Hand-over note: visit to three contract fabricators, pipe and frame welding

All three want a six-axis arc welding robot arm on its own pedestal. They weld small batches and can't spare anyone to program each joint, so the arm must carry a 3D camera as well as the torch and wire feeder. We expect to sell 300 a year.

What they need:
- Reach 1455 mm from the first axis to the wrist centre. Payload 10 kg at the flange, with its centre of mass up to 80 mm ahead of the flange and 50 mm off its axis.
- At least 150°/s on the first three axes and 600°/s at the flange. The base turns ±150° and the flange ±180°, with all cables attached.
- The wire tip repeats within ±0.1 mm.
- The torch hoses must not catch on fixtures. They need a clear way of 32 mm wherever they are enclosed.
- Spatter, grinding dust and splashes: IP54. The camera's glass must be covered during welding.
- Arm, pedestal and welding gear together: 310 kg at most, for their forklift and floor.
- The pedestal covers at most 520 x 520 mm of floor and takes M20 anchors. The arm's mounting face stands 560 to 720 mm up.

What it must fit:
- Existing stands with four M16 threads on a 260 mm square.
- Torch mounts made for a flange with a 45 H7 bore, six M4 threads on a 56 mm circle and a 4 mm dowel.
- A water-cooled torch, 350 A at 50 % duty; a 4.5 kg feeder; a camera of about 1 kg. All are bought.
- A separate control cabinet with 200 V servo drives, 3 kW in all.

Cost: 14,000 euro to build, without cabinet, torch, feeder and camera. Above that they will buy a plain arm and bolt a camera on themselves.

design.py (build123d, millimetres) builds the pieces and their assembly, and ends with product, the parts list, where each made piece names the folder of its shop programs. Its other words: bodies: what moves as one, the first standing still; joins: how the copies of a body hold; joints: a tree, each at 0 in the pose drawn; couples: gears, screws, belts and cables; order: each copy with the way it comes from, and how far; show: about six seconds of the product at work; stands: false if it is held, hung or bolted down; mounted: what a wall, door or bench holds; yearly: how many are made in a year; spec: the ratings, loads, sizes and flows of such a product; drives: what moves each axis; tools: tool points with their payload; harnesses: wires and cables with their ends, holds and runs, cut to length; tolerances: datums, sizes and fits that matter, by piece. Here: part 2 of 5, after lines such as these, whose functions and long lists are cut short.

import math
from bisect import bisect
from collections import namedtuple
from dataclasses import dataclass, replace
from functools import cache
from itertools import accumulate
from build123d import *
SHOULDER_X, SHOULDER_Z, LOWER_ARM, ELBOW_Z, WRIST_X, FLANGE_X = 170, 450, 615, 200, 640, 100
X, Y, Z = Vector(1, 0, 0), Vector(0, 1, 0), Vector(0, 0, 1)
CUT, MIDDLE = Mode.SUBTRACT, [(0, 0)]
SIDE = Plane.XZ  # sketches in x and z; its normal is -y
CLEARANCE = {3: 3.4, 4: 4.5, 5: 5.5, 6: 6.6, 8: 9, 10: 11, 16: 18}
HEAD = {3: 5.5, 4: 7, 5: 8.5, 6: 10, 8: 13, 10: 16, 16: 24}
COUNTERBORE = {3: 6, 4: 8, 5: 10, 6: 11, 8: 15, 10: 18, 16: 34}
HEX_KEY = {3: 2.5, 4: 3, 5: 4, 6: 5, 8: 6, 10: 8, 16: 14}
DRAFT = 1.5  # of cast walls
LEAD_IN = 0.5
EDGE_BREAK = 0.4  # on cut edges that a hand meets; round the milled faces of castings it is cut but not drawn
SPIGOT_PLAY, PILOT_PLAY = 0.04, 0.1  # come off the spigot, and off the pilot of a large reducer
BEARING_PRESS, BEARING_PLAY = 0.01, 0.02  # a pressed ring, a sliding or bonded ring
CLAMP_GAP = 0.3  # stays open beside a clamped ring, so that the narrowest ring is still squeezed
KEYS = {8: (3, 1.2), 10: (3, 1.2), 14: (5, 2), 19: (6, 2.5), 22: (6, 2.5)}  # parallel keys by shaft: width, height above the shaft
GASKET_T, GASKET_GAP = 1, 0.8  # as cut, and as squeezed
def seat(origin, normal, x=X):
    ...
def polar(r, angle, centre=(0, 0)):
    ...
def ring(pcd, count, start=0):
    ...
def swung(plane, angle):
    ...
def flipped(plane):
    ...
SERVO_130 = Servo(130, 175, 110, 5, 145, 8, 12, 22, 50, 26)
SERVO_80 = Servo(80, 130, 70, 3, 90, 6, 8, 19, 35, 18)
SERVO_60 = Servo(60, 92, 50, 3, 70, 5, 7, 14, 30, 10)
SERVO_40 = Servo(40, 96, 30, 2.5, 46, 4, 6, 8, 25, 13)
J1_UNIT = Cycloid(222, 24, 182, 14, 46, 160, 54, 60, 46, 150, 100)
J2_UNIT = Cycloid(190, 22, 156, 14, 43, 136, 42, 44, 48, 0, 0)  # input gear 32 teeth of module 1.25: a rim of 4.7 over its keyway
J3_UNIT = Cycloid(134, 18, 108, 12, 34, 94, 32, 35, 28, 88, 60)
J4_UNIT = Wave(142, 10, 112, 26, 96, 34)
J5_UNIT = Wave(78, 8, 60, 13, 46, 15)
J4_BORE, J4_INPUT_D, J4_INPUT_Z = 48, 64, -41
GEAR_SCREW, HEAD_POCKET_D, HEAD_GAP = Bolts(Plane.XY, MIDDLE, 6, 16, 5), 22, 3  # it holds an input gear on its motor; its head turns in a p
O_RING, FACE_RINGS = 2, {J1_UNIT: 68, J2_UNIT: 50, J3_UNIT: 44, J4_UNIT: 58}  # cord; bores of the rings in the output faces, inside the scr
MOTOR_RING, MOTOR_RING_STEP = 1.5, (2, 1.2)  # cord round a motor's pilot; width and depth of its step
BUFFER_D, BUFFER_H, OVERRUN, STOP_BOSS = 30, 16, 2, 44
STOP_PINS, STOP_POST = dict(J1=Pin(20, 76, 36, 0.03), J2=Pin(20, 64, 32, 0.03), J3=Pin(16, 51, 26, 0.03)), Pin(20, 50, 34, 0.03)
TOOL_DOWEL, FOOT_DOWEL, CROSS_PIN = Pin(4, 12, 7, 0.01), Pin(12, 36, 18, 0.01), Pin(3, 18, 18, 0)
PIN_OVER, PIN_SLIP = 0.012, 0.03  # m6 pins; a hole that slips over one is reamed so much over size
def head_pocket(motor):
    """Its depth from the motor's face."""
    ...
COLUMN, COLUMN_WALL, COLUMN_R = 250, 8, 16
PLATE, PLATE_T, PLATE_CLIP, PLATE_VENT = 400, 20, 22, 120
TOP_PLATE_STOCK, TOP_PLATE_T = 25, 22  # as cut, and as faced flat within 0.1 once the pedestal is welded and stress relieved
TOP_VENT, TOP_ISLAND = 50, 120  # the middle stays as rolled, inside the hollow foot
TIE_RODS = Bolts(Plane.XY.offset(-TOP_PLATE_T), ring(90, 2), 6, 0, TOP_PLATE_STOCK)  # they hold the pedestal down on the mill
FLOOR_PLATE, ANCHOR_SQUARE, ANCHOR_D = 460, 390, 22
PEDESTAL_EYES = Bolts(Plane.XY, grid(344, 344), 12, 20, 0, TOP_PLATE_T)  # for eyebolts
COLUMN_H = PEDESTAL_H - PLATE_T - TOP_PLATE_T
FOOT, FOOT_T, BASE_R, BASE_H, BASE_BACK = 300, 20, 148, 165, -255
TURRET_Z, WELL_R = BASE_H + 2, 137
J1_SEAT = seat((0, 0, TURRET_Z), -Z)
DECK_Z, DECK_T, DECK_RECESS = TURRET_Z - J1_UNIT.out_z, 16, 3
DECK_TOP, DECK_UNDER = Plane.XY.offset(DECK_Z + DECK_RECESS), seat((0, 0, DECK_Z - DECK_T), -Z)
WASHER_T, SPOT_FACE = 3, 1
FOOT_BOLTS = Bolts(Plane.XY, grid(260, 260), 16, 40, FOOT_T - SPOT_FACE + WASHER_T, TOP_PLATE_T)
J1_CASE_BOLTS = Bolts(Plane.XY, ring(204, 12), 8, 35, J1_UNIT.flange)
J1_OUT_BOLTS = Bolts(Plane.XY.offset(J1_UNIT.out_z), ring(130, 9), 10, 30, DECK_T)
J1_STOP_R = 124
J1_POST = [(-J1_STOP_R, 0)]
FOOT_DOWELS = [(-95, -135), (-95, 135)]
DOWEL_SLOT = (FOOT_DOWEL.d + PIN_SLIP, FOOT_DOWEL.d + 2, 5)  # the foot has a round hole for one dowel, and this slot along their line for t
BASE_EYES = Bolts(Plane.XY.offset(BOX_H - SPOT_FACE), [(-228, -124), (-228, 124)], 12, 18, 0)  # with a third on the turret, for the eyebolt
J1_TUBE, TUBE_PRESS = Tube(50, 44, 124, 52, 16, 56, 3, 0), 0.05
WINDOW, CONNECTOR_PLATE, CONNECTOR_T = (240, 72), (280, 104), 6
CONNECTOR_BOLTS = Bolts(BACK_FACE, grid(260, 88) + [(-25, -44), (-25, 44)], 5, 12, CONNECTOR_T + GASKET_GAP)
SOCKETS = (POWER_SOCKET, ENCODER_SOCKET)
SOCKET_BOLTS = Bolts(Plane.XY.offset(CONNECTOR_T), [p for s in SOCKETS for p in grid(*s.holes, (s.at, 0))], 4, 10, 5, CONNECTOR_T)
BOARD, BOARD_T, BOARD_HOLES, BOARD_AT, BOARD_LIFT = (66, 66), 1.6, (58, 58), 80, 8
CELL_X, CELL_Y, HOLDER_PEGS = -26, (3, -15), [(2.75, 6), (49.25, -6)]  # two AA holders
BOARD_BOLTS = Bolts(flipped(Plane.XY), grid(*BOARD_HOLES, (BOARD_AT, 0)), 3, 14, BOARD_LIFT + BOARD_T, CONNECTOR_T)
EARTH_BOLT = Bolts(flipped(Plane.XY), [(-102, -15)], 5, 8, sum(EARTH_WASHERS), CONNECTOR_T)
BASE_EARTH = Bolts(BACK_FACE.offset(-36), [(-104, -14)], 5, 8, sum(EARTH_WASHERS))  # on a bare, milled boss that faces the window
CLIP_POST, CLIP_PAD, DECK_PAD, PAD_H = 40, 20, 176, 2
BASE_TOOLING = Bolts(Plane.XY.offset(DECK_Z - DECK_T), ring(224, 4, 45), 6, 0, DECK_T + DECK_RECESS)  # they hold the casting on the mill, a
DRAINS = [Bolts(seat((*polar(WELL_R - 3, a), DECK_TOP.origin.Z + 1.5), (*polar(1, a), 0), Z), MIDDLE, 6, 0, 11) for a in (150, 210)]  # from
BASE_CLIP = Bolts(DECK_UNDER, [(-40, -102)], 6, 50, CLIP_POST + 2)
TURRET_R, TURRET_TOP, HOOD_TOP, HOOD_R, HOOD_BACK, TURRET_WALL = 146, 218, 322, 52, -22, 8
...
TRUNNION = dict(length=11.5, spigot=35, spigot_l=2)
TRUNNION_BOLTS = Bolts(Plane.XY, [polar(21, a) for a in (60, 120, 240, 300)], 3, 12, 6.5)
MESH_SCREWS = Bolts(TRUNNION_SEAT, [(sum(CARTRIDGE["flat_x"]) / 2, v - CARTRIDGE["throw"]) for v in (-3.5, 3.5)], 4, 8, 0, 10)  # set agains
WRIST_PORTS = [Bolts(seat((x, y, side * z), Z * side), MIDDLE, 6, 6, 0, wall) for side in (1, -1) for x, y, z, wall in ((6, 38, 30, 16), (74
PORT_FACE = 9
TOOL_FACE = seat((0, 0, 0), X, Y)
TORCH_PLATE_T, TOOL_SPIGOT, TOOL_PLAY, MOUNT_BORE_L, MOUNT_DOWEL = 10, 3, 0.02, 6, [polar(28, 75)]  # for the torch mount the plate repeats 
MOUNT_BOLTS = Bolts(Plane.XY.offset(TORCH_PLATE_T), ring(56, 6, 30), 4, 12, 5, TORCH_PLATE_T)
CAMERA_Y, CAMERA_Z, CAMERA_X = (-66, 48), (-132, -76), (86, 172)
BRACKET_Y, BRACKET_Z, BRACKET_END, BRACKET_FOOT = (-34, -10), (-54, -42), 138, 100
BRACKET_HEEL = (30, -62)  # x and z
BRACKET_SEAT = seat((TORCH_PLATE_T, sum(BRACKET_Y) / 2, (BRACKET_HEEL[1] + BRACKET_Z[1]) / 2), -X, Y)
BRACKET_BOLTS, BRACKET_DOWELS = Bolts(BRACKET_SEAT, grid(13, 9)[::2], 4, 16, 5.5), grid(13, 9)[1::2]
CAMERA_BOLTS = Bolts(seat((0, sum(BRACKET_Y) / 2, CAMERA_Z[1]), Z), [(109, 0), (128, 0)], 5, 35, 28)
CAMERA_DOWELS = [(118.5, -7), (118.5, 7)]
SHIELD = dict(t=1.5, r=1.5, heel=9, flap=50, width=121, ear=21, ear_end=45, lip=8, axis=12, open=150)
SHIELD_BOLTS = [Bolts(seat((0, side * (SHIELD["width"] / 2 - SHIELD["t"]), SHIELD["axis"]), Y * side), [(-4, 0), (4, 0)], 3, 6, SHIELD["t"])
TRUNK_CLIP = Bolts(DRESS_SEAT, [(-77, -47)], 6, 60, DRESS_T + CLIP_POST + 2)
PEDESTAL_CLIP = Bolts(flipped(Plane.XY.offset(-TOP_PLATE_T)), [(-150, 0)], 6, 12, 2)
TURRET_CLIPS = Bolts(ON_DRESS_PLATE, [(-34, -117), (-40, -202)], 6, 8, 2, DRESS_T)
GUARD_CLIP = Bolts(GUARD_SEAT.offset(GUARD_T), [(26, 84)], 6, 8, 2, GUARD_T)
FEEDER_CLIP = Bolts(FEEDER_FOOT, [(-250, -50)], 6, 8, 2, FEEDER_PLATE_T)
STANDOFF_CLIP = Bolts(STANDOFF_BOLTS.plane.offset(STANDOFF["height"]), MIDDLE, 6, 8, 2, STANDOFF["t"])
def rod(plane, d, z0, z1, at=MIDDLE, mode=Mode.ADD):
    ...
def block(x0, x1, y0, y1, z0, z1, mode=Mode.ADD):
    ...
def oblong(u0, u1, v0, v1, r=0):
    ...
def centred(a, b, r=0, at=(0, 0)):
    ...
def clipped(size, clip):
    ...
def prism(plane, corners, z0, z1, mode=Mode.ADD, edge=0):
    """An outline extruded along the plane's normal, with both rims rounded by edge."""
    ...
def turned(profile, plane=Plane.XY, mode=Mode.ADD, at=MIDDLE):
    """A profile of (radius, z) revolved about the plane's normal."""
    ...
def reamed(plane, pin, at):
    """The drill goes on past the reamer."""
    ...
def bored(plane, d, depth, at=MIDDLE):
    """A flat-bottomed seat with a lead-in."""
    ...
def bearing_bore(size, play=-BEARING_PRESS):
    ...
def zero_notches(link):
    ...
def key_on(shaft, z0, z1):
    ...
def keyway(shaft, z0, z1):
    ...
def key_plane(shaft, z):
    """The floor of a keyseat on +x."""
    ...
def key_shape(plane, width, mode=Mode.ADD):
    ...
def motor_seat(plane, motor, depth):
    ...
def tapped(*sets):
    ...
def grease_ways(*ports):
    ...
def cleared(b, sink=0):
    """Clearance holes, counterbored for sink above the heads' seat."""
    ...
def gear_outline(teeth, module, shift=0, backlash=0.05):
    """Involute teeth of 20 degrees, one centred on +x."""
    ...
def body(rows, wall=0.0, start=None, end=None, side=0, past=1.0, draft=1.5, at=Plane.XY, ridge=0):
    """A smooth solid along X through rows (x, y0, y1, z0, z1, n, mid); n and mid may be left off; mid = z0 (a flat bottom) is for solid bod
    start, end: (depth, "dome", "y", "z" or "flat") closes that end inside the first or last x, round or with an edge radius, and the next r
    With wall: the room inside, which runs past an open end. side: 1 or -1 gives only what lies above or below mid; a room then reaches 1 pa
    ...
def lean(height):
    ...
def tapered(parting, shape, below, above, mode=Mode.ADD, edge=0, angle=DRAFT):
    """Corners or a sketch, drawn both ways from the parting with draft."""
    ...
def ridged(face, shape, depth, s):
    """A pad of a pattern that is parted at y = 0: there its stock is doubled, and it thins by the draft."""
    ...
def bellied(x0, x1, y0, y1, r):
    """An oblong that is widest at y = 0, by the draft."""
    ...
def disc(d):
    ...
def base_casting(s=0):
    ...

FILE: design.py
def make_base():
    with BuildPart() as base:
        add(base_casting())
        bored(DECK_TOP, J1_UNIT.out_d, DECK_RECESS)
        bored(DECK_UNDER, J1_TUBE.seat, DECK_T)
        cleared(J1_OUT_BOLTS.on(J1_SEAT))
        cleared(replace(FOOT_BOLTS, grip=FOOT_T - SPOT_FACE), 5)
        for holes in (BASE_TOOLING, *DRAINS):
            cleared(holes)
        rod(DECK_TOP, BUFFER_D + 4, 0, BASE_H, J1_POST, CUT)
        reamed(DECK_TOP, STOP_POST, J1_POST)
        rod(Plane.XY, FOOT_DOWEL.d + PIN_SLIP, 0, FOOT_T, FOOT_DOWELS[:1], CUT)
        prism(Plane.XY, centred(*DOWEL_SLOT, FOOT_DOWELS[1]), 0, FOOT_T, CUT)
        rod(BASE_EYES.plane, COUNTERBORE[16], 0, 2 * SPOT_FACE, BASE_EYES.points, CUT)
        zero_notches("base")
        tapped(BASE_EYES, CONNECTOR_BOLTS, BASE_CLIP, BASE_EARTH)
    return base.part


HOOD = [(0, TURRET_TOP - 12), (TURRET_R - 4, TURRET_TOP - 12), (HOOD_R, HOOD_TOP, 30), (0, HOOD_TOP)]
CORE_HOLE = (56, [(125, 290)])


@cache
def column_room():
    with BuildPart(mode=Mode.PRIVATE) as room:
        prism(SIDE, COLUMN_ROOM, -86, -RING_Y[0] - 3 - TURRET_WALL, edge=4)
        prism(SIDE, WING_ROOM, -92, -10, edge=4)
        rod(SIDE, CORE_HOLE[0], -WING_Y - 4, -60, CORE_HOLE[1])
    return room.part


def turret_casting(s=0):
    under = TURRET_Z - s
    with BuildPart(mode=Mode.PRIVATE) as hood:  # the skirt, open to the rear for the harness
        turned(HOOD)
        turned([(0, TURRET_TOP - 14), (TURRET_R - 14, TURRET_TOP - 14), (HOOD_R - 4, HOOD_TOP - TURRET_WALL, 24), (0, HOOD_TOP - TURRET_WALL)], mode=CUT)
        prism(Plane.XY, [(HOOD_BACK, -200), (HOOD_BACK, -4), (48, 66), (48, 200), (-200, 200), (-200, -200)], TURRET_Z, SHOULDER_Z, CUT)
    with BuildPart(mode=Mode.PRIVATE) as column:
        tapered(SIDE, COLUMN_SIDE, WING_Y + 10, -RING_Y[0] - 3, edge=6)
        prism(Plane.YZ, COLUMN_FRONT, 0, 300, Mode.INTERSECT)
        tapered(SIDE.offset(-WING_Y - 20), oblong(0, SHOULDER_X + 74, SHOULDER_Z - 77, 600, 12), 0, WING_Y + 24 - RING_Y[1], CUT)  # the J2 motor lies behind the wing
    with BuildPart() as turret:
        turned([(0, under), (TURRET_R, under), (TURRET_R - 1, TURRET_TOP - 14, 12), (TURRET_R - 18, TURRET_TOP, 6), (0, TURRET_TOP)])
        add([hood.part, column.part])
        turned([(0, s), (RING_R - 0.5, s), (RING_R, RING_Y[0]), (RING_R - 1, RING_Y[0] - RING_Y[1] + 2, 10), (0, RING_Y[0] - RING_Y[1] + 2)], J2_SEAT)
        tapered(SIDE, oblong(SHOULDER_X - 17, SHOULDER_X + 17, SHOULDER_Z + RING_R - 14, TURRET_EYE.plane.origin.Z + max(s, 1)), 20, 12)  # boss of the eyebolt
        tapered(J2_MOTOR.offset(10), oblong(*J2_PAD, 24), 10 + s, 0)  # motor pads
        prism(J1_MOTOR, oblong(*J1_PAD, 16), -s, J1_MOTOR_Z - TURRET_TOP + 20)
        prism(Plane.XY, oblong(*DRESS_PAD, 12), TURRET_TOP - 20, DRESS_SEAT.origin.Z + s)
        add(column_room(), mode=CUT)
        rod(J2_SEAT, STOP_BOSS, -STOP_POST.depth - 12, s, J2_POST)
        rod(J1_SEAT, J1_ROOM[0] - 2 * s, 10, s - J1_ROOM[1], mode=CUT)
        rod(J2_SEAT, J2_ROOM[0] - 2 * s, 10, s - J2_ROOM[1], mode=CUT)
    return turret.part


def make_turret():
    with BuildPart() as turret:
        add(turret_casting())
        bored(J1_SEAT, J1_UNIT.pilot, J1_UNIT.deep + 1)
        bored(J2_SEAT, J2_UNIT.pilot, J2_UNIT.deep + 1)
        bored(J1_SEAT.offset(-J1_ROOM[1]), J1_SEAL[1], J1_ROOF)  # right through: the seal lies flush with the deck, and is changed from above
        for motor in (J1_MOTOR, J2_MOTOR):
            motor_seat(motor, SERVO_130, SERVO_130.pilot_h + 1)
        rod(J1_MOTOR, J1_PINION_HOLE[0], 0, J1_PINION_HOLE[1], mode=CUT)
        rod(J1_MOTOR, HEAD_POCKET_D, 0, head_pocket(SERVO_130), mode=CUT)
        rod(J2_MOTOR, J2_PINION_HOLE, 0, 30, mode=CUT)
        cleared(TOOLING_HOLES)
        reamed(J1_SEAT, STOP_PINS["J1"], [(J1_STOP_R, 0)])
        reamed(J2_SEAT, STOP_POST, J2_POST)
        rod(TURRET_EYE.plane, 50, 0, 2, TURRET_EYE.points, CUT)
        rod(HOOD_CLIP.plane, COUNTERBORE[8], 0, 2, HOOD_CLIP.points, CUT)
        zero_notches("turret")
        tapped(J1_CASE_BOLTS.on(J1_SEAT), J2_CASE_BOLTS.on(J2_SEAT), J1_MOTOR_BOLTS, J2_MOTOR_BOLTS, TURRET_EYE, DRESS_BOLTS, TRUNK_CLIP, HOOD_CLIP)
        grease_ways(J2_GREASE, *RIM_PORTS)
    return turret.part


ALONG_ARM = seat((0, 0, 0), -X, Z)


@cache
def arm_skin(wall=0):
    rows = [(z, y0, y1, -w, w, ARM_FULL, 0) for z, y0, y1, w in (ARM_ROWS[3:-2] if wall else ARM_ROWS)]
    return body(rows, wall, at=ALONG_ARM)


def teardrop(r, small, distance, z):
    """The hull of a circle at height z and a smaller one further along the arm."""
    way, a = math.copysign(90, distance), math.degrees(math.acos((r - small) / abs(distance)))
    with BuildSketch(mode=Mode.PRIVATE) as sketch:
        with BuildLine():
            big = ThreePointArc(*[polar(r, way + t, (0, z)) for t in (a, 180, -a)])
            end = ThreePointArc(*[polar(small, way + t, (0, z + distance)) for t in (-a, 0, a)])
            Line(big @ 1, end @ 0)
            Line(end @ 1, big @ 0)
        make_face()
    return sketch.sketch


@cache
def arm_recesses():
    found = []
    for shape, floor in ((teardrop(82, 36, 150, 0), [(J2_WEB_Y, -100), (J2_WEB_Y, 118), (-128, 200), (-200, 200), (-200, -100)]),
                         (teardrop(51, 32, -112, LOWER_ARM), [(J3_WEB_Y, 700), (J3_WEB_Y, 562), (-134, 460), (-200, 460), (-200, 700)])):
        with BuildPart(mode=Mode.PRIVATE) as recess:
            extrude(SIDE * shape, amount=200, dir=-Y)
            prism(Plane.YZ, floor, -100, 100, Mode.INTERSECT)
        found.append(recess.part)
    return found


def lower_arm_casting(s=0):
    with BuildPart() as arm:
        add(arm_skin())
        for face, (r, inner, outer), pins, joint in ((J2_HUB_FACE, J2_HUB, J2_PINS, "J2"), (J3_HUB_FACE, J3_HUB, J3_PINS, "J3")):
            turned([(0, -s), (r, -s), (r, inner - outer, 9), (0, inner - outer)], face)
            for u, v in pins:  # ears for the stop pins
                d, _, depth, _ = STOP_PINS[joint]
                prism(swung(face, math.degrees(math.atan2(v, u))), oblong(r - d - 2, math.hypot(u, v) + d, -d, d, d - 1), -s, depth + d / 2 - 1)
        turned([(0, s), (11, s), (11, -1), (16, -6, 12), (27, -14), (0, -14)], ARM_CLIPS.plane, at=ARM_CLIPS.points)  # bosses that blend into the skin
        add(arm_skin(ARM_WALL), mode=CUT)
        add(arm_recesses(), mode=CUT)
        rod(RECESS_CLIP.plane, CLIP_PAD, -25, s, RECESS_CLIP.points)
        d, _, depth, _ = STOP_PINS["J2"]
        turned([(0, 4), (d + 1, 4), (d + 0.5, depth + d / 2, 5), (0, depth + d / 2)], J2_HUB_FACE, at=J2_PINS[1:])  # a boss behind the pin that lies under the recess
    return arm.part


def make_lower_arm():
    with BuildPart() as arm:
        add(lower_arm_casting())
        for face, unit, on_arm, bolts, pins, joint in ((J2_HUB_FACE, J2_UNIT, J2_ON_ARM, J2_OUT_BOLTS, J2_PINS, "J2"), (J3_HUB_FACE, J3_UNIT, J3_ON_ARM, J3_OUT_BOLTS, J3_PINS, "J3")):
            bored(flipped(face), unit.out_d, unit.out_z - (on_arm.origin.Y - face.origin.Y))
            cleared(bolts.on(on_arm), 4)
            reamed(flipped(face), STOP_PINS[joint], [(u, -v) for u, v in pins])
        rod(J3_HUB_FACE, J3_UNIT.bore, 0, 30, mode=CUT)
        bored(flipped(J3_OUT_BOLTS.on(J3_ON_ARM).plane), *J3_SEAL[1:])
        rod(GUARD_BOLTS.plane, COUNTERBORE[8], 0, 4, GUARD_BOLTS.points, CUT)
        tapped(GUARD_BOLTS, ARM_CLIPS, RECESS_CLIP)
        zero_notches("lower arm")
    return arm.part


@cache
def elbow_skin(wall=0):
    return body(ELBOW_ROWS, wall, start=(18, "flat"), draft=0, ridge=2)


def elbow_room(wall, x0, x1):
    with BuildPart(mode=Mode.PRIVATE) as room:
        add(elbow_skin(wall))
        block(x0, x1, -200, 200, 0, 400, Mode.INTERSECT)
        rod(SPARE_HOLES.plane, 16, -18, 20, SPARE_HOLES.points, CUT)
        if x0 < ELBOW_ROWS[0][0]:  # the cover's posts
            rod(ELBOW_COVER_BOLTS.plane, ELBOW_COVER_POST, -60, 60, ELBOW_COVER_BOLTS.points, CUT)
        elif x0 < ELBOW_SEAM:  # the housing's ribs, which the bulkhead feeds
            for (u, v), angle in zip(ELBOW_COVER_BOLTS.points, ELBOW_RIB_ANGLES):
                corner = swung(Plane(ELBOW_COVER_BOLTS.plane.location * Pos(u, v)), angle)
                prism(corner, oblong(-ELBOW_RIB / 2, 40, -ELBOW_RIB / 2, ELBOW_RIB / 2, 5), -60, 60, CUT)
    return room.part


def elbow_casting(s=0):
    left, right = NECK_Y[1], -NECK_Y[0]
    with BuildPart(mode=Mode.PRIVATE) as gear_room:
        add(elbow_room(ELBOW_WALL, BULKHEAD[1], GEAR_ROOM_END))
        rod(STANDOFF_BOLTS.plane, 16, -22, 0, STANDOFF_BOLTS.points, CUT)
        prism(SIDE, oblong(238, 280, 164, 224, 10), 91, 140, CUT)
    with BuildPart() as elbow:
        add(elbow_skin())
        block(0, ELBOW_SEAM - s, -200, 200, 0, 400, CUT)
        tapered(SIDE, NECK_SIDE, left - 3, right - 3, edge=5)
        turned([(0, -left - s), (70, -left - s), (71, 0), (69.5, right + s), (0, right + s)], SIDE)
        rod(J3_SEAT, CLIP_PAD, -10, s, J3_ZERO_PAD)
        prism(J3_MOTOR, centred(82, 82, 14), -s, 24)
        ridged(FEEDER_SEAT, bellied(-76, 46, NECK_Y[0] + 5, NECK_Y[1] - 5, 8), 20, s)
        ridged(Plane.XY.offset(TOP_PAD_Z), bellied(*TOP_PAD, 10), 34, s)
        if s:
            ridged(J4_RIM, disc(2 * ELBOW_ROWS[-1][2] - 1), 1, s)
        for face, d, height in ((ELBOW_GROMMET, GROMMET_FACE, 10), (SIDE_CLIP.plane, CLIP_PAD, 24)):
            turned([(0, s), (d / 2, s), (d / 2 + 2, -height), (0, -height)], face)
        add(elbow_room(ELBOW_WALL, ELBOW_SEAM - 10, BULKHEAD[0] + J4_PAD_H), mode=CUT)
        prism(J4_SEAL_SEAT, oblong(*J4_PAD, 10), -4, s)
        add(gear_room.part, mode=CUT)
        rod(J4_SEAT, J4_UNIT.pilot - 2 * s, -30, 30, mode=CUT)
        rod(J4_SEAT, J4_RIM_BORE - 2 * s, s, 30, mode=CUT)
        rod(J3_SEAT, J3_ROOM[0] - 2 * s, 10, s - J3_ROOM[1], mode=CUT)
        tapered(SIDE.offset(60), [(104, 28, 8), (192, 100, 6), (46, 96, 8), (62, 62, 20), (100, 56, 6)], 55, 0, CUT, edge=3, angle=2)  # the neck is a web between two flanges
        tapered(SIDE.offset(-40), [(84, 8, 8), (192, 100, 6), (46, 96, 8)], 0, 35, CUT, edge=3, angle=2)
        turned([(0, 0), (STOP_BOSS / 2 + 1.5, 0), (STOP_BOSS / 2, right + s), (0, right + s)], SIDE, at=J3_POST)
    return elbow.part


def make_elbow_housing():
    with BuildPart() as elbow:
        add(elbow_casting())
        bored(J3_SEAT, J3_UNIT.pilot, J3_UNIT.deep + 1)
        motor_seat(J3_MOTOR, SERVO_80, SERVO_80.pilot_h + 1)
        rod(J3_MOTOR, J3_PINION_HOLE[0], 0, J3_PINION_HOLE[1], mode=CUT)
        rod(J3_MOTOR, HEAD_POCKET_D, 0, head_pocket(SERVO_80), mode=CUT)
        bored(J3_GREASE.plane, J3_TUBE.seat, 40)
        reamed(J3_SEAT, STOP_POST, J3_POST)
        zero_notches("elbow")
        bored(J4_SEAT, J4_UNIT.pilot, 10)
        motor_seat(J4_MOTOR, SERVO_60, 14)
        bored(J4_SEAL_SEAT, J4_SEAL[1], J4_SEAL_DEPTH)
        rod(J4_SEAL_SEAT, J4_TUBE.od + 2, -14, 0, mode=CUT)
        rod(ELBOW_GROMMET, ELBOW_GROMMET_D, -2 * GROMMET_H, 0, mode=CUT)
        rod(SIDE_PLUGS.plane, COUNTERBORE[8], 0, 20, SIDE_PLUGS.points, CUT)
        rod(SPARE_HOLES.plane, COUNTERBORE[5], 0, 20, SPARE_HOLES.points, CUT)
        tapped(J3_CASE_BOLTS.on(J3_SEAT), J3_MOTOR_BOLTS, SIDE_CLIP, J4_CASE_BOLTS.on(J4_SEAT), J4_MOTOR_BOLTS, ELBOW_COVER_BOLTS, FEEDER_SEAT_BOLTS, STANDOFF_BOLTS, SPARE_HOLES)
        grease_ways(J3_GREASE, SIDE_PLUGS)
    return elbow.part


J4_SEAL_SEAT = seat((BULKHEAD[0], 0, ELBOW_Z), -X, Y)


def elbow_cover_casting(s=0):
    with BuildPart() as cover:
        add(elbow_skin())
        block(0, ELBOW_SEAM - GASKET_GAP + s, -200, 200, 0, 400, Mode.INTERSECT)
        add(elbow_room(ELBOW_COVER_WALL, 0, ELBOW_SEAM + 10), mode=CUT)
        if not s:
            rod(TORCH_ENTRY, LINER["bore"], -20, 20, mode=CUT)  # for the bush of the torch cable
    return cover.part


def make_elbow_cover():
    with BuildPart() as cover:
        add(elbow_cover_casting())
        cleared(ELBOW_COVER_BOLTS, 30)
    return cover.part


@cache
def forearm_skin(wall=0):
    rows = [(x, z0, z1, -y1, -y0, (thick, thin), 0) for x, z0, z1, y0, y1, thick, thin in FOREARM_ROWS]
    return body(rows, wall, end=(FORK_R, "z"), at=SIDE, draft=DRAFT)


COVER_START = 348  # the covers begin here, ahead of the round root
FORK_SLOT = [(720, FORK_Y[0]), (720, FORK_Y[1]), (534, FORK_Y[1], 20), (502, THIN_FLOOR - 9, 20), (384, THIN_FLOOR - 9, 10), (372, ROOT_Y, 10)]


def forearm_casting(s=0):
    with BuildPart(mode=Mode.PRIVATE) as slot:
        prism(Plane.XY, FORK_SLOT + [(ROOT_FACE + s, y, FORK_CORNER) for y in (ROOT_Y, FORK_Y[0])], -120, 120)
        prism(SIDE, oblong(*BRIDGE_X, BRIDGE_Z, 140, 8), -100, 100, CUT)
        for y0, y1 in ((FORK_Y[0] - 1, FORK_Y[0] + s), (FORK_Y[1] - s, FORK_Y[1] + 1)) * bool(s):
            block(FORK_MILLED, 730, y0, y1, -130, 130, CUT)
    with BuildPart() as forearm:
        add(forearm_skin())
        for seam, far in ((THICK_SEAM - s, -130), (THIN_SEAM + s, 130)):
            prism(Plane.XY, [(COVER_START + s, seam), (720, seam), (720, far), (COVER_START, far)], -120, 120, CUT)
        add(slot.part, mode=CUT)
        tapered(SIDE.offset(-100), [(316, -97), (383, -30, 50), (575, -32, 120), (702, -75), (702, -97)], 0, 100, CUT)  # the thin prong is the narrower
        rod(FOREARM_CLIPS.plane, 22, -22, s, FOREARM_CLIPS.points)
        rod(LOOP_CLIP.plane, 18, -8, s)
        prism(SIDE, oblong(*MOTOR_BOX, 4), 9 - THIN_FLOOR, -FORK_Y[0], CUT)
        prism(SIDE, oblong(MOTOR_BOX[0] + 2, MOTOR_BOX[1] - 5, MOTOR_BOX[2], MOTOR_BOX[3] - 2, 4), 0, 80, CUT)  # windows for the motors
        prism(SIDE, oblong(MOTOR_BOX[0], 438, MOTOR_BOX[2], MOTOR_BOX[3] - 2, 4), -80, 0, CUT)
        if s:
            ridged(ROOT_SEAT, disc(2 * FOREARM_ROWS[0][2] - 4), 1, s)
        rod(J4_ON_FOREARM, J4_TUBE.seat - 2 * s, 0, 60, mode=CUT)
    return forearm.part


ROOT_SEAT = seat((ROOT_X, 0, 0), -X, Y)
SUPPORT_SEAT = seat((WRIST_X, THIN_SEAM, 0), Y)


def make_forearm():
    with BuildPart() as forearm:
        add(forearm_casting())
        prism(SIDE, THICK_POCKET, -THICK_FLOOR, 80, CUT)
        rod(SIDE, J5_UNIT.od + 2, -THICK_FLOOR, 80, [WRIST_AXIS], CUT)
        prism(SIDE, oblong(*THIN_POCKET), -80, -THIN_FLOOR, CUT)
        bored(flipped(J5_SEAT), J5_UNIT.pilot, 12)
        bored(SUPPORT_SEAT, *bearing_bore(SUPPORT_BEARING, 2 * BEARING_PLAY))
        rod(SUPPORT_SEAT, SUPPORT_BEARING[1] - 3, -10, 0, mode=CUT)
        rod(IDLER_SEAT, IDLER["hole"], -12, 0, mode=CUT)
        rod(FOREARM_GROMMET, FOREARM_GROMMET_D, -GROMMET_H - 2, 0, mode=CUT)
        rod(FOREARM_GROMMET, GROMMET_FACE, 0, 5, mode=CUT)
        bolts = J4_OUT_BOLTS.on(J4_ON_FOREARM)
        bored(ROOT_SEAT, J4_UNIT.out_d, bolts.plane.origin.X - ROOT_X)
        rod(J4_ON_FOREARM, ACCESS_D, *[x - J4_SEAT.origin.X for x in BRIDGE_X], ACCESS, CUT)
        zero_notches("forearm")
        cleared(bolts)
        tapped(J5_CASE_BOLTS.on(J5_SEAT), MOTOR_PLATE_BOLTS.on(J5_MOTOR), MOTOR_PLATE_BOLTS.on(J6_MOTOR), IDLER_BOLTS.on(IDLER_SEAT), THICK_COVER_BOLTS, THIN_COVER_BOLTS, FOREARM_CLIPS, LOOP_CLIP, COIL_CLIP)
    return forearm.part


@cache
def thin_cover_skin(wall=0):
    rows = [(x, z0, z1, -THIN_SEAM - THIN_COVER_H, 0, 10) for x, z0, z1 in THIN_COVER_ROWS]
    return body(rows, wall, start=(16, "z"), end=(44, "z"), at=SIDE, draft=2)


@cache
def forearm_shell(skin, bolts, s=0):
    """The skin's wall above a seam, with a post for each screw."""
    with BuildPart(mode=Mode.PRIVATE) as room:
        add(skin(COVER_WALL))
        tapered(bolts.plane.offset(-3), oblong(COVER_START + 1 + COVER_WALL, 720, -120, 120), 0, 70, Mode.INTERSECT)
        for u, v in bolts.points:
            to_wall = oblong(300, u + 7, v - 7, v + 7, 6.5) if u < 370 else oblong(u - 7, u + 7, *sorted((v - math.copysign(7, v), math.copysign(110, v))), 6.5)
            prism(bolts.plane, to_wall, -10, 80, CUT)
    with BuildPart() as shell:
        add(skin())
        tapered(bolts.plane.offset(GASKET_GAP - s), oblong(COVER_START + 1, 720, -120, 120), 0, 70, Mode.INTERSECT)
        add(room.part, mode=CUT)
    return shell.part


def forearm_cover(skin, bolts):
    with BuildPart() as cover:
        add(forearm_shell(skin, bolts))
        cleared(bolts, 40)
    return cover.part


def forearm_gasket(skin, bolts):
    with BuildPart() as gasket:
        rim = forearm_shell(skin, bolts).faces().filter_by(bolts.plane).sort_by(SortBy.AREA)[-1]
        extrude(Pos(bolts.plane.z_dir * -GASKET_GAP) * rim, amount=GASKET_T, dir=bolts.plane.z_dir)
        cleared(bolts)
    return gasket.part


def make_thick_cover():
    return forearm_cover(forearm_skin, THICK_COVER_BOLTS)


def make_thin_cover():
    return forearm_cover(thin_cover_skin, THIN_COVER_BOLTS)


def make_thick_cover_gasket():
    return forearm_gasket(forearm_skin, THICK_COVER_BOLTS)


def make_thin_cover_gasket():
    return forearm_gasket(thin_cover_skin, THIN_COVER_BOLTS)


def make_elbow_gasket():
    with BuildPart() as gasket:
        extrude(Pos(X * GASKET_GAP) * elbow_cover_casting().faces().sort_by(Axis.X)[-1], amount=GASKET_T, dir=-X)
        cleared(ELBOW_COVER_BOLTS)
    return gasket.part

CLAMP_OUTLINE = oblong(WRIST_Y[0], WRIST_Y[1] - 2, -WRIST_H / 2, WRIST_H / 2, WRIST_CORNER)
CHEEK_PAD = (27, 13, 56)  # radius round the trunnion, radius over the cartridge, and their distance


def wrist_casting(s=0):
    half, front, (y0, y1) = WRIST_H / 2, WRIST_BODY_X[1] + s + 2, WRIST_Y
    top = [(y0 - 3, half - lean(-y0), WRIST_CORNER), (0, half), (y1, half - lean(y1), WRIST_CORNER)]
    with BuildSketch() as side:
        with BuildLine():
            nose = ThreePointArc(*[polar(CHEEK_R, a) for a in (108, 180, 252)])
            Polyline(nose @ 1, (WRIST_BODY_X[0], -half - 2), (front, -half - 2), (front, half + 2), (WRIST_BODY_X[0], half + 2), nose @ 0)
        make_face()
    with BuildPart() as wrist:
        tapered(SIDE, side.sketch, 60, 60)
        prism(Plane.YZ, top + [(y, -z, *r) for y, z, *r in top[::-1]], -40, front + 1 if s else WRIST_BODY_X[1], Mode.INTERSECT)
        block(-60, 120, -70, y0 - s, -60, 60, CUT)
        tapered(seat((0, y1 - 4, 0), Y, Z), teardrop(*CHEEK_PAD, 0), 0, TRUNNION_SEAT.origin.Y + s - y1 + 4)
        prism(Plane.XY, oblong(-60, WRIST_BODY_X[0], CHEEK_Y[0] + s, CHEEK_Y[1], FORK_CORNER), -60, 60, CUT)
        rod(WRIST_FRONT, REAR_SEAL[0] + 2 - 2 * s, -40, 10, mode=CUT)
    return wrist.part


J5_CHEEK = seat((0, WRIST_Y[0], 0), -Y)
J6_RING_STEP = (J6_BEARING[1] + 2 * MOTOR_RING_STEP[0], MOTOR_RING_STEP[1] - CLAMP_GAP)  # for the O-ring under the clamp plate


def make_wrist_housing():
    with BuildPart() as wrist:
        add(wrist_casting())
        rod(WRIST_FRONT, bearing_bore(J6_BEARING)[0], J6_RING_X - WRIST_BODY_X[1], 0, mode=CUT)
        rod(WRIST_FRONT, J6_RING_STEP[0], -J6_RING_STEP[1], 0, mode=CUT)
        floor = WRIST_FRONT.offset(GEAR_ROOM_X - WRIST_BODY_X[1])
        rod(floor, GEAR_ROOM_D, 0, 15, mode=CUT)
        rod(floor, REAR_SEAL[1], -REAR_SEAL[2], 0, mode=CUT)
        for d, end in PINION_BORES:
            rod(CARTRIDGE_AXIS, d, -40, end, mode=CUT)
        bolts = J5_OUT_BOLTS.on(J5_ON_WRIST)
        bored(J5_CHEEK, J5_UNIT.out_d, bolts.plane.origin.Y - WRIST_Y[0])
        cleared(bolts)
        bored(TRUNNION_SEAT, TRUNNION["spigot"], TRUNNION_SEAT.origin.Y - CHEEK_Y[1])
        for port in WRIST_PORTS:
            rod(port.plane, PORT_FACE, 0, 6, mode=CUT)
        zero_notches("wrist")
        tapped(CLAMP_BOLTS.on(CLAMP_SEAT), TRUNNION_BOLTS.on(TRUNNION_SEAT), MESH_SCREWS, *WRIST_PORTS)
    return wrist.part


# ================================================================ pedestal and sheet metal
def make_pedestal_column():
    with BuildPart() as column:
        prism(Plane.XY, centred(COLUMN, COLUMN, COLUMN_R), 0, COLUMN_H)
        prism(Plane.XY, centred(COLUMN - 2 * COLUMN_WALL, COLUMN - 2 * COLUMN_WALL, COLUMN_R - COLUMN_WALL), 0, COLUMN_H, CUT)
    return column.part


def make_pedestal_top_plate():
    with BuildPart() as plate:
        prism(Plane.XY, clipped(PLATE, PLATE_CLIP), -TOP_PLATE_T, 0)
        chamfer(plate.edges().filter_by(Plane.XY), EDGE_BREAK)
        prism(Plane.XY, centred(TOP_ISLAND, TOP_ISLAND), 0, TOP_PLATE_STOCK - TOP_PLATE_T)
        Hole(TOP_VENT / 2)
        cleared(TIE_RODS)
        rod(Plane.XY, FOOT_DOWEL.d - FOOT_DOWEL.under, -TOP_PLATE_T, 0, FOOT_DOWELS, CUT)
        tapped(FOOT_BOLTS, PEDESTAL_EYES, PEDESTAL_CLIP)
    return plate.part


def make_pedestal_floor_plate():
    with BuildPart() as plate:
        prism(Plane.XY, clipped(FLOOR_PLATE, PLATE_CLIP), 0, PLATE_T)
        with GridLocations(ANCHOR_SQUARE, ANCHOR_SQUARE, 2, 2):
            Hole(ANCHOR_D / 2)
        chamfer(plate.edges().filter_by(Plane.XY), EDGE_BREAK)
        Hole(PLATE_VENT / 2)
    return plate.part


def make_connector_plate():
    with BuildPart() as plate:
        prism(Plane.XY, centred(*CONNECTOR_PLATE, 6), 0, CONNECTOR_T)
        for s in SOCKETS:
            prism(Plane.XY, centred(*s.cut, 2, (s.at, 0)), 0, CONNECTOR_T, CUT)
        rod(Plane.XY, CLEARANCE[CONNECTOR_BOLTS.m], 0, CONNECTOR_T, CONNECTOR_BOLTS.points, CUT)
        tapped(SOCKET_BOLTS, BOARD_BOLTS, EARTH_BOLT)
    return plate.part


def make_connector_gasket():
    with BuildPart() as gasket:
        prism(Plane.XY, centred(*CONNECTOR_PLATE, 6), 0, GASKET_T)
        prism(Plane.XY, centred(*WINDOW, 6), 0, GASKET_T, CUT)
        rod(Plane.XY, CLEARANCE[CONNECTOR_BOLTS.m], 0, GASKET_T, CONNECTOR_BOLTS.points, CUT)
    return gasket.part


def make_dress_plate():
    with BuildPart() as plate:
        prism(DRESS_SEAT, [(-112, -36, 6), (-58, -36, 6), (-25, -72, 6), (-25, -214, 6), (-62, -214, 6), (-112, -104, 20)], 0, DRESS_T)
        cleared(DRESS_BOLTS)
        cleared(TRUNK_CLIP)
        tapped(TURRET_CLIPS)
    return plate.part


def make_guard_plate():
    with BuildPart() as plate:
        prism(GUARD_SEAT, [(-28, -72, 12), (28, -72, 12), (28, 60, 20), (38, 84, 20), (38, 116, 6), (-38, 116, 6), (-38, 72, 20), (-28, 50, 20)], 0, GUARD_T)
        cleared(GUARD_BOLTS)
        tapped(GUARD_CLIP)
    return plate.part


def make_feeder_plate():
    with BuildPart() as plate:
        prism(FEEDER_SEAT, [(46, -42, 6), (46, 20, 6), (-110, 20, 20), (-150, 46, 10), (-262, 46, 8), (-262, -86, 8), (-232, -86, 8), (-150, -54, 20), (-110, -42, 20)], 0, FEEDER_PLATE_T)
        chamfer(plate.edges().filter_by(Plane.XY), EDGE_BREAK)
        cleared(FEEDER_SEAT_BOLTS)
        cleared(FEEDER_BOLTS)
        tapped(FEEDER_CLIP)
    return plate.part


def slotted(bolts):
    with BuildPart(mode=Mode.PRIVATE) as slots:
        with BuildSketch(bolts.plane):
            with Locations(*bolts.points):
                SlotCenterToCenter(BELT_TRAVEL, CLEARANCE[bolts.m])
        extrude(amount=bolts.grip)
    add(slots.part, mode=CUT)


def make_motor_plate():
    with BuildPart() as plate:
        prism(Plane.XY, [(-23, -23, 5), (23, -23, 5), (23, 41, 4), (9, 52, 4), (-9, 52, 4), (-23, 41, 4)], 0, MOTOR_PLATE_T)
        Hole(SERVO_40.pilot / 2 + 0.2)
        slotted(MOTOR_PLATE_BOLTS)
        tapped(WRIST_MOTOR_BOLTS)
    return plate.part


def make_standoff():
    a, h, t, r, end = STANDOFF["span"] / 2, STANDOFF["height"], STANDOFF["t"], STANDOFF["r"], STANDOFF["span"] / 2 + STANDOFF["foot"]
    half = [(a + t, h, r + t), (a + t, t, r), (end, t), (end, 0), (a, 0, r + t), (a, h - t, r)]
    with BuildPart() as standoff:
        prism(SIDE, half + [(-c[0], *c[1:]) for c in half[::-1]], -STANDOFF["width"] / 2, STANDOFF["width"] / 2)
        rod(Plane.XY, CLEARANCE[STANDOFF_BOLTS.m], 0, t, STANDOFF_BOLTS.points, CUT)
        rod(Plane.XY, STANDOFF_CLIP.m, h - t, h, mode=CUT)
    return standoff.part


def make_spatter_shield():
    """A lid with two side walls and a lip; shut, it closes over all three panes."""
    t, r, half, end = SHIELD["t"], SHIELD["r"], SHIELD["width"] / 2, SHIELD["flap"]
    wall = [(half, 0, r + t), (half, SHIELD["ear"]), (half - t, SHIELD["ear"]), (half - t, t, r)]
    with BuildPart() as shield:
        prism(Plane.YZ, wall + [(-c[0], *c[1:]) for c in wall[::-1]], -SHIELD["heel"], SHIELD["ear_end"])
        fillet(shield.edges().filter_by(Axis.Y).group_by(Axis.Z)[-1], 6)
        prism(SIDE, [(0, 0), (end, 0, r + t), (end, SHIELD["lip"]), (end - t, SHIELD["lip"]), (end - t, t, r), (0, t)], r + 2 * t - half, half - r - 2 * t)
        for bolts in SHIELD_BOLTS:
            cleared(bolts)
    return shield.part


def make_battery_board():
    with BuildPart() as board:
        prism(Plane.XY, centred(*BOARD), 0, BOARD_T)
        with GridLocations(*BOARD_HOLES, 2, 2):
            Hole(1.6)
        with Locations(*[(CELL_X + u, y + v) for y in CELL_Y for u, v in HOLDER_PEGS]):
            Hole(1.3)
    return board.part


# ================================================================ turned and milled pieces; their steps are (diameter, z of the step's upper end)
def stepped(start, steps, bore=0):
    """A shaft from z = start with both ends chamfered."""
    profile, z = [(bore / 2, start), (steps[0][0] / 2 - LEAD_IN, start)], start + LEAD_IN
    for d, end in steps:
        profile += [(d / 2, z), (d / 2, end)]
        z = end
    turned(profile[:-1] + [(d / 2, z - LEAD_IN), (d / 2 - LEAD_IN, z), (bore / 2, z)])


TUBE_MOUTH = 0.6


def tube_steps(tube):
    """A tube with a nose goes in nose first, the others seal end first; no seal track passes through a tight bore."""
    seat_d, start = tube.seat + TUBE_PRESS, tube.length - tube.nose - tube.seat_l - tube.collar_t
    if tube.nose:
        return [(tube.od, start), (tube.collar, start + tube.collar_t), (seat_d, tube.length - tube.nose), (tube.od, tube.length)]
    return [(tube.od, start), (seat_d, start + tube.seat_l), (tube.collar, tube.length)]


def guide_tube(size):
    """Ground outside, for its seat and its lip seal; the mouths lead the edge bushes in."""
    with BuildPart() as tube:
        stepped(0, tube_steps(size), size.bore)
        chamfer(tube.edges().filter_by(GeomType.CIRCLE).group_by(SortBy.RADIUS)[0], TUBE_MOUTH)
    return tube.part


def make_j1_stop_pin():
    return pin_of(STOP_PINS["J1"])


def make_j2_stop_pin():
    return pin_of(STOP_PINS["J2"])


def make_j3_stop_pin():
    return pin_of(STOP_PINS["J3"])


def make_j1_guide_tube():
    return guide_tube(J1_TUBE)


def make_j3_guide_tube():
    return guide_tube(J3_TUBE)


def make_j4_guide_tube():
    return guide_tube(J4_TUBE)


LINER_STEPS = [(J4_SEAL[1] - SPIGOT_PLAY, 0), (LINER["collar"], LINER["collar_t"]), (LINER["od"], BULKHEAD[0] - LINER["start"])]
LINER_GROOVE = [(way * LINER["groove_w"] - LINER["spigot"]) / 2 for way in (-1, 1)]


def make_torch_cable_liner():
    """Its spigot seals in the bulkhead, over the J4 tube's seal; the bush in the elbow cover enters its other end."""
    with BuildPart() as liner:
        stepped(-LINER["spigot"], LINER_STEPS, LINER["bore"])
        turned(oblong(LINER["groove"] / 2, LINER["collar"], *LINER_GROOVE), mode=CUT)
        chamfer(liner.edges().filter_by(GeomType.CIRCLE).group_by(SortBy.RADIUS)[0], TUBE_MOUTH)
    return liner.part


def make_j4_pinion():
    p = J4_PINION
    with BuildPart() as pinion:
        rod(Plane.XY, p["hub"], p["start"], p["teeth_from"])
        extrude(Plane.XY.offset(p["teeth_from"]) * gear_outline(J4_TEETH[0], J4_MODULE), amount=p["end"] - p["teeth_from"], dir=Z)
        Hole(SERVO_60.shaft / 2)
        rod(Plane.XY, p["hollow"], SERVO_60.shaft_l + 1, p["end"], mode=CUT)
        keyway(SERVO_60.shaft, 0, p["end"])
        rod(Plane.YZ, 5, 0, p["hub"], [(0, p["screw"])], CUT)
    return pinion.part


def make_j4_wheel():
    bolts = J4_GEAR_BOLTS
    with BuildPart() as wheel:
        extrude(Plane.XY.offset(J4_INPUT_Z - bolts.grip) * gear_outline(J4_TEETH[1], J4_MODULE), amount=J4_GEAR_W, dir=Z)
        rod(bolts.plane, J4_BORE, -J4_GEAR_W, J4_GEAR_W, mode=CUT)
        bored(Plane.XY.offset(J4_INPUT_Z - bolts.grip + J4_GEAR_W), J4_INPUT_D, J4_GEAR_W - bolts.grip)
        cleared(bolts)
    return wheel.part


def make_bearing_seat():
    with BuildPart() as housing:
        stepped(-IDLER["length"], [(IDLER["body"], 1)])
        prism(Plane.XY, IDLER_FLANGE, 0, IDLER["t"])
        Hole(BEARING_608[1] / 2 - 1)
        bored(Plane.XY.offset(IDLER["t"]), *bearing_bore(BEARING_608))
        bored(flipped(Plane.XY.offset(-IDLER["length"])), *bearing_bore(BEARING_608))
        slotted(IDLER_BOLTS)
    return housing.part


IDLER_KEYS = [key_plane(BEARING_608[0], y - THIN_FLOOR) for y in (J6_BELT_A_Y, J6_BELT_B_Y)]
IDLER_SHAFT_Z = (-IDLER["length"] - 2, J6_BELT_B_Y + PULLEY_W / 2 - THIN_FLOOR)


def make_intermediate_shaft():
    with BuildPart() as shaft:
        stepped(IDLER_SHAFT_Z[0], [(10, -IDLER["length"]), (BEARING_608[0] - BEARING_PLAY, IDLER_SHAFT_Z[1])])
        for plane in IDLER_KEYS:
            key_shape(plane, KEYS[BEARING_608[0]][0], CUT)
    return shaft.part


def make_wrist_trunnion():
    t = TRUNNION
    with BuildPart() as trunnion:
        stepped(-t["spigot_l"], [(t["spigot"] - BEARING_PLAY, 0), (SUPPORT_BEARING[0] - BEARING_PLAY, t["length"])], BEARING_3000[1] - 3)
        bored(flipped(Plane.XY.offset(-t["spigot_l"])), *bearing_bore(BEARING_3000))
        cleared(TRUNNION_BOLTS, 6)
    return trunnion.part


def make_j6_pinion_shaft():
    """Case-hardened; the needles run on the shaft, right behind the teeth. Its journals are then ground true to the pitch circle, and the eccentric takes up the 0.01 by which that grows."""
    start, teeth, end = PINION_SHAFT
    with BuildPart() as shaft:
        stepped(start, [(BEARING_6900[0] - BEARING_PLAY, NEEDLE_X - 1), (NEEDLE_BEARING[0], teeth + 1)])
        extrude(Plane.XY.offset(teeth) * gear_outline(J6_TEETH[0], J6_MODULE, J6_SHIFT, J6_BACKLASH), amount=end - teeth, dir=Z)
        rod(Plane.YZ, CROSS_PIN.d, -6, 6, [(0, CROSS_PIN_X)], CUT)
    return shaft.part


def make_eccentric_cartridge():
    c = CARTRIDGE
    inner = seat((0, -c["throw"], 0), Z)
    with BuildPart() as cartridge:
        stepped(c["start"], [(c["head"] - BEARING_PLAY, c["shoulder"]), (c["d"] - BEARING_PLAY, c["end"])])
        rod(inner, c["bore"], c["start"], c["end"], mode=CUT)
        rod(inner, BEARING_6900[1] - 3, c["start"], c["start"] + BEARING_6900[2] + 1, mode=CUT)
        bored(flipped(inner.offset(c["start"])), *bearing_bore(BEARING_6900))
        bored(inner.offset(c["end"]), *bearing_bore(NEEDLE_BEARING))
        block(c["flat"], c["d"], -c["d"], c["d"], *c["flat_x"], CUT)
    return cartridge.part


GEAR_SPIGOT, GEAR_SHOULDER = (48, 2), 64


def make_j6_output_gear():
    """Quenched and tempered as bar (30 HRC) and hobbed last, on its ground spigot: the thin ring stays round, and its threads tough."""
    face, (back, front) = FLANGE_BOLTS.plane, [x - FLANGE_X for x in J6_GEAR_X]
    with BuildPart() as gear:
        stepped(GEAR_ROOM_X - REAR_SEAL[2] - 2 - FLANGE_X, [(REAR_SEAL[0], front)])
        extrude(Plane.XY.offset(back) * gear_outline(J6_TEETH[1], J6_MODULE, -J6_SHIFT, J6_BACKLASH), amount=front - back, dir=Z)
        rod(Plane.XY, GEAR_SHOULDER, front, face.origin.Z)  # it bears on the inner ring
        rod(face, J6_BORE, -30, 0, mode=CUT)
        rod(face, GEAR_SPIGOT[0], -GEAR_SPIGOT[1] - 0.5, 0, mode=CUT)
        tapped(FLANGE_BOLTS)
    return gear.part


FLANGE_BACK = FLANGE_BOLTS.plane.origin.Z
FLANGE_PROFILE = [(GEAR_SPIGOT[0] - BEARING_PLAY, FLANGE_BACK + CLAMP_GAP), (J6_BEARING[0] + BEARING_PRESS, FLANGE_BACK + J6_BEARING[2]), (FLANGE_D, 0)]


def make_tool_flange():
    with BuildPart() as flange:
        stepped(FLANGE_BACK - GEAR_SPIGOT[1], FLANGE_PROFILE, J6_BORE)
        bored(Plane.XY, J6_BORE, 2)
        cleared(FLANGE_BOLTS, 10)
        reamed(Plane.XY, TOOL_DOWEL, FLANGE_DOWEL)
        zero_notches("flange")
        tapped(TOOL_BOLTS)
    return flange.part


def make_bearing_clamp_plate():
    with BuildPart() as plate:
        prism(Plane.XY, CLAMP_OUTLINE, 0, CLAMP_T)
        Hole(GEAR_ROOM_D / 2)
        bored(Plane.XY.offset(CLAMP_T), *FRONT_SEAL[1:])
        bored(flipped(Plane.XY), J6_BEARING[1] + SPIGOT_PLAY, CLAMP_RECESS)
        cleared(CLAMP_BOLTS, CLAMP_T)
        zero_notches("clamp plate")
    return plate.part


TORCH_PLATE = [(42, -42, 38), (42, 42, 40), (-42, 42, 40), (-42, BRACKET_HEEL[1] - 2, 8), (-8, BRACKET_HEEL[1] - 2, 6), (-2, -42, 7)]
TORCH_BORE = 36
PLATE_EAR = BRACKET_BOLTS.on(Plane(TOOL_FACE.location.inverse()))
PLATE_SLIP_HOLES = FLANGE_DOWEL + [tuple(PLATE_EAR.plane.from_local_coords(p))[:2] for p in BRACKET_DOWELS]


def make_torch_plate():
    """Its spigot enters the flange, and the pilot of the torch mount enters the same bore in its front."""
    with BuildPart() as plate:
        prism(Plane.XY, TORCH_PLATE, 0, TORCH_PLATE_T)
        stepped(-TOOL_SPIGOT, [(J6_BORE - TOOL_PLAY, 1)])
        bored(Plane.XY.offset(TORCH_PLATE_T), TORCH_BORE, TORCH_PLATE_T + TOOL_SPIGOT)
        bored(Plane.XY.offset(TORCH_PLATE_T), J6_BORE, MOUNT_BORE_L)
        cleared(TOOL_BOLTS, TORCH_PLATE_T)
        cleared(PLATE_EAR, TORCH_PLATE_T)
        rod(Plane.XY, TOOL_DOWEL.d + PIN_SLIP, 0, TORCH_PLATE_T, PLATE_SLIP_HOLES, CUT)
        rod(Plane.XY, TOOL_DOWEL.d - TOOL_DOWEL.under, 0, TORCH_PLATE_T, MOUNT_DOWEL, CUT)
        tapped(MOUNT_BOLTS)
    return plate.part


BRACKET_SIDE = [(TORCH_PLATE_T, BRACKET_HEEL[1]), (*BRACKET_HEEL, 4), (BRACKET_HEEL[0] + 12, BRACKET_Z[0], 10), (BRACKET_FOOT, BRACKET_Z[0], 7), (BRACKET_FOOT, CAMERA_Z[1]),
                (BRACKET_END, CAMERA_Z[1]), (BRACKET_END, BRACKET_Z[1], 2), (TORCH_PLATE_T, BRACKET_Z[1])]


def make_camera_bracket():
    with BuildPart() as bracket:
        prism(SIDE, BRACKET_SIDE, -BRACKET_Y[1], -BRACKET_Y[0])
        cleared(CAMERA_BOLTS, 10)
        reamed(BRACKET_SEAT, TOOL_DOWEL, BRACKET_DOWELS)
        reamed(flipped(CAMERA_BOLTS.plane), TOOL_DOWEL, CAMERA_DOWELS)
        tapped(BRACKET_BOLTS)
    return bracket.part


# ================================================================ bought units
@cache
def cap_screw(m, length):
    with BuildPart() as screw:
        stepped(-length, [(m, 0), (HEAD[m], m)])
        prism(Plane.XY, ring(HEX_KEY[m] / math.cos(math.pi / 6), 6), 0.45 * m, m, CUT)
    return screw.part


@cache
def set_screw(m, length):
    with BuildPart() as screw:
        stepped(-length, [(m, 0)])
        prism(Plane.XY, ring(m / 2 / math.cos(math.pi / 6), 6), -length / 2, 0, CUT)
    return screw.part


@cache
def dowel(d, length):
    with BuildPart() as pin:
        stepped(0, [(d, length)])
    return pin.part


def pin_of(size):
    return dowel(size.d + PIN_OVER, size.length)


def pull_dowel(size):
    with BuildPart() as pin:
        add(pin_of(size))
        rod(Plane.XY.offset(size.length), size.d / 2, -size.d / 2, 0, mode=CUT)  # thread for the puller
    return pin.part


def parallel_key():
    with BuildPart() as key:
        key_shape(Plane.XY, KEYS[8][0])
    return key.part


def foot_bolt():
    with BuildPart() as bolt:
        prism(Plane.XY, ring(24 / math.cos(math.pi / 6), 6), 0, 10)
        turned([(0, 0), (14, 0), (14, 8.6), (11.6, 10), (0, 10)], mode=Mode.INTERSECT)
        stepped(-FOOT_BOLTS.length, [(FOOT_BOLTS.m, 1)])
    return bolt.part


def socket_mouths(motor):
    """Where the power and the encoder plug go in."""
    return [(motor.frame / 2 + motor.socket / 2, 0, -motor.length * k) for k in (0.5, 0.82)]


@cache
def servo_case(motor):
    f, length, cap = motor.frame, motor.length, round(0.7 * motor.length)
    corner = f - math.sqrt(2) * (motor.pcd - HEAD[motor.m] - 1) / 2
    with BuildPart() as case:
        prism(Plane.XY, centred(f, f, f / 12), -motor.flange, 0)
        prism(Plane.XY, clipped(f - 1, corner - 1), -cap, -motor.flange)  # stator and brake
        turned([(0, -length), (0.46 * f, -length, f / 16), (0.46 * f, -cap), (0, -cap)])  # encoder cap
        stepped(-1, [(motor.pilot - SPIGOT_PLAY, motor.pilot_h)])
        for x, _, z in socket_mouths(motor):
            rod(Plane.YZ, motor.socket, 0, x, [(0, z)])
        rod(Plane.XY, CLEARANCE[motor.m], -motor.flange, 0, ring(motor.pcd, 4, 45), CUT)
        rod(Plane.XY, motor.shaft + 0.2, 6 - length, motor.pilot_h, mode=CUT)
        for d, z0, z1 in rotor_drums(motor):
            rod(Plane.XY, d + 1, z0 - 0.5, z1 + 0.5, mode=CUT)
    return case.part


def rotor_drums(motor):
    """Magnets, brake disc and encoder disc."""
    return [(round(d * motor.frame), -round(a * motor.length), -round(b * motor.length)) for d, a, b in ((0.55, 0.5, 0.14), (0.7, 0.63, 0.6), (0.5, 0.86, 0.84))]


@cache
def servo_rotor(motor):
    end = motor.shaft_l
    with BuildPart() as rotor:
        stepped(7 - motor.length, [(motor.shaft, end)])
        for d, z0, z1 in rotor_drums(motor):
            rod(Plane.XY, d, z0, z1)
        key_on(motor.shaft, max(end - 24, 9), end - 2)
        if motor.frame >= 80:
            rod(Plane.XY, 6, end - 16, end, mode=CUT)
    return rotor.part


def o_ring_groove(pilot, z):
    turned(oblong(pilot / 2 - 0.8 * O_RING, pilot / 2 + 1, z - 1.35, z + 1.35), mode=CUT)


def face_groove(unit):
    r = (FACE_RINGS[unit] + O_RING) / 2
    turned(oblong(r - 1.35, r + 1.35, unit.out_z - 0.8 * O_RING, unit.out_z + 1), mode=CUT)


@cache
def o_ring(bore, cord):
    with BuildPart() as seal:
        Torus((bore + cord) / 2, cord / 2)
    return seal.part


def pilot_ring(unit):
    """Stretched into its groove."""
    return o_ring(unit.pilot - 1.8 * O_RING, O_RING)


def cycloid_case(unit, bolts):
    with BuildPart() as case:
        stepped(-unit.deep, [(unit.pilot - PILOT_PLAY, 0), (unit.od, unit.flange), (unit.pilot, unit.out_z - 10)], unit.out_d + 0.2)
        turned(oblong(0, unit.out_d / 2 + 3.1, 3.9, unit.flange - 3.9), mode=CUT)  # race of the main bearings
        o_ring_groove(unit.pilot, -6)
        cleared(bolts)
    return case.part


def centre_gear_d(unit):
    return 2 * unit.crank_r - unit.spur_d - 1


def cycloid_carrier(unit, bolts):
    cranks = ring(2 * unit.crank_r, 3, 30)
    with BuildPart() as carrier:
        stepped(-unit.deep, [(unit.out_d - SPIGOT_PLAY, 4), (unit.out_d + 6, unit.flange - 4), (unit.out_d - SPIGOT_PLAY, unit.out_z)], unit.bore)
        rod(Plane.XY, unit.spur_d / 3, -unit.deep - 9, -unit.deep, cranks)  # three crankshafts with their spur gears
        rod(Plane.XY, unit.spur_d, -unit.deep - 8, -unit.deep - 1.5, cranks)
        if unit.offset:
            rod(Plane.XY, centre_gear_d(unit) + 0.2, -unit.deep, 8.1 - unit.deep, mode=CUT)
            rod(Plane.XY, centre_gear_d(unit) + 5.2, 3.9 - unit.deep, 8.1 - unit.deep, mode=CUT)  # bearing of the centre gear
        face_groove(unit)
        rod(bolts.plane, bolts.m, -bolts.thread, 0, bolts.points, CUT)
    return carrier.part


def centre_gear(unit):
    with BuildPart() as gear:
        stepped(-unit.deep - 19, [(unit.wheel_d, -unit.deep - 10), (centre_gear_d(unit), 4 - unit.deep), (centre_gear_d(unit) + 5, 8 - unit.deep)], unit.bore)
    return gear.part


def input_gear(unit, motor):
    d, end = 2 * unit.offset - unit.wheel_d - 1 if unit.offset else centre_gear_d(unit), motor.shaft_l
    with BuildPart() as gear:
        stepped(end - 28, [(d, end + (9 if unit.offset else 5))], CLEARANCE[6])
        rod(Plane.XY, motor.shaft, 0, end, mode=CUT)
        keyway(motor.shaft, 0, end)
        rod(Plane.XY, 12, end + 5, end + 10, mode=CUT)
    return gear.part


def wave_housing(unit, bolts, shaft):
    with BuildPart() as housing:
        if unit is J4_UNIT:
            stepped(-unit.body, [(unit.pilot - SPIGOT_PLAY, 0), (unit.od, unit.flange), (unit.pilot, unit.out_z - 5)], shaft + 0.2)
            o_ring_groove(unit.pilot, -6)
        else:
            stepped(-unit.body, [(unit.pilot, -unit.flange), (unit.od, 0), (unit.pilot - SPIGOT_PLAY, unit.out_z - 4)], shaft + 0.2)
            o_ring_groove(unit.pilot, 4)
            rod(Plane.XY, J5_CAM[0] + 0.4, J5_CAM[1] - 0.1, J5_CAM[2] + 0.1, mode=CUT)
        rod(Plane.XY, unit.out_d + 0.2, 0.9, unit.out_z, mode=CUT)
        rod(Plane.XY, unit.out_d + 5.2, 0.9, 6.1, mode=CUT)  # race of the crossed rollers
        cleared(bolts)
    return housing.part
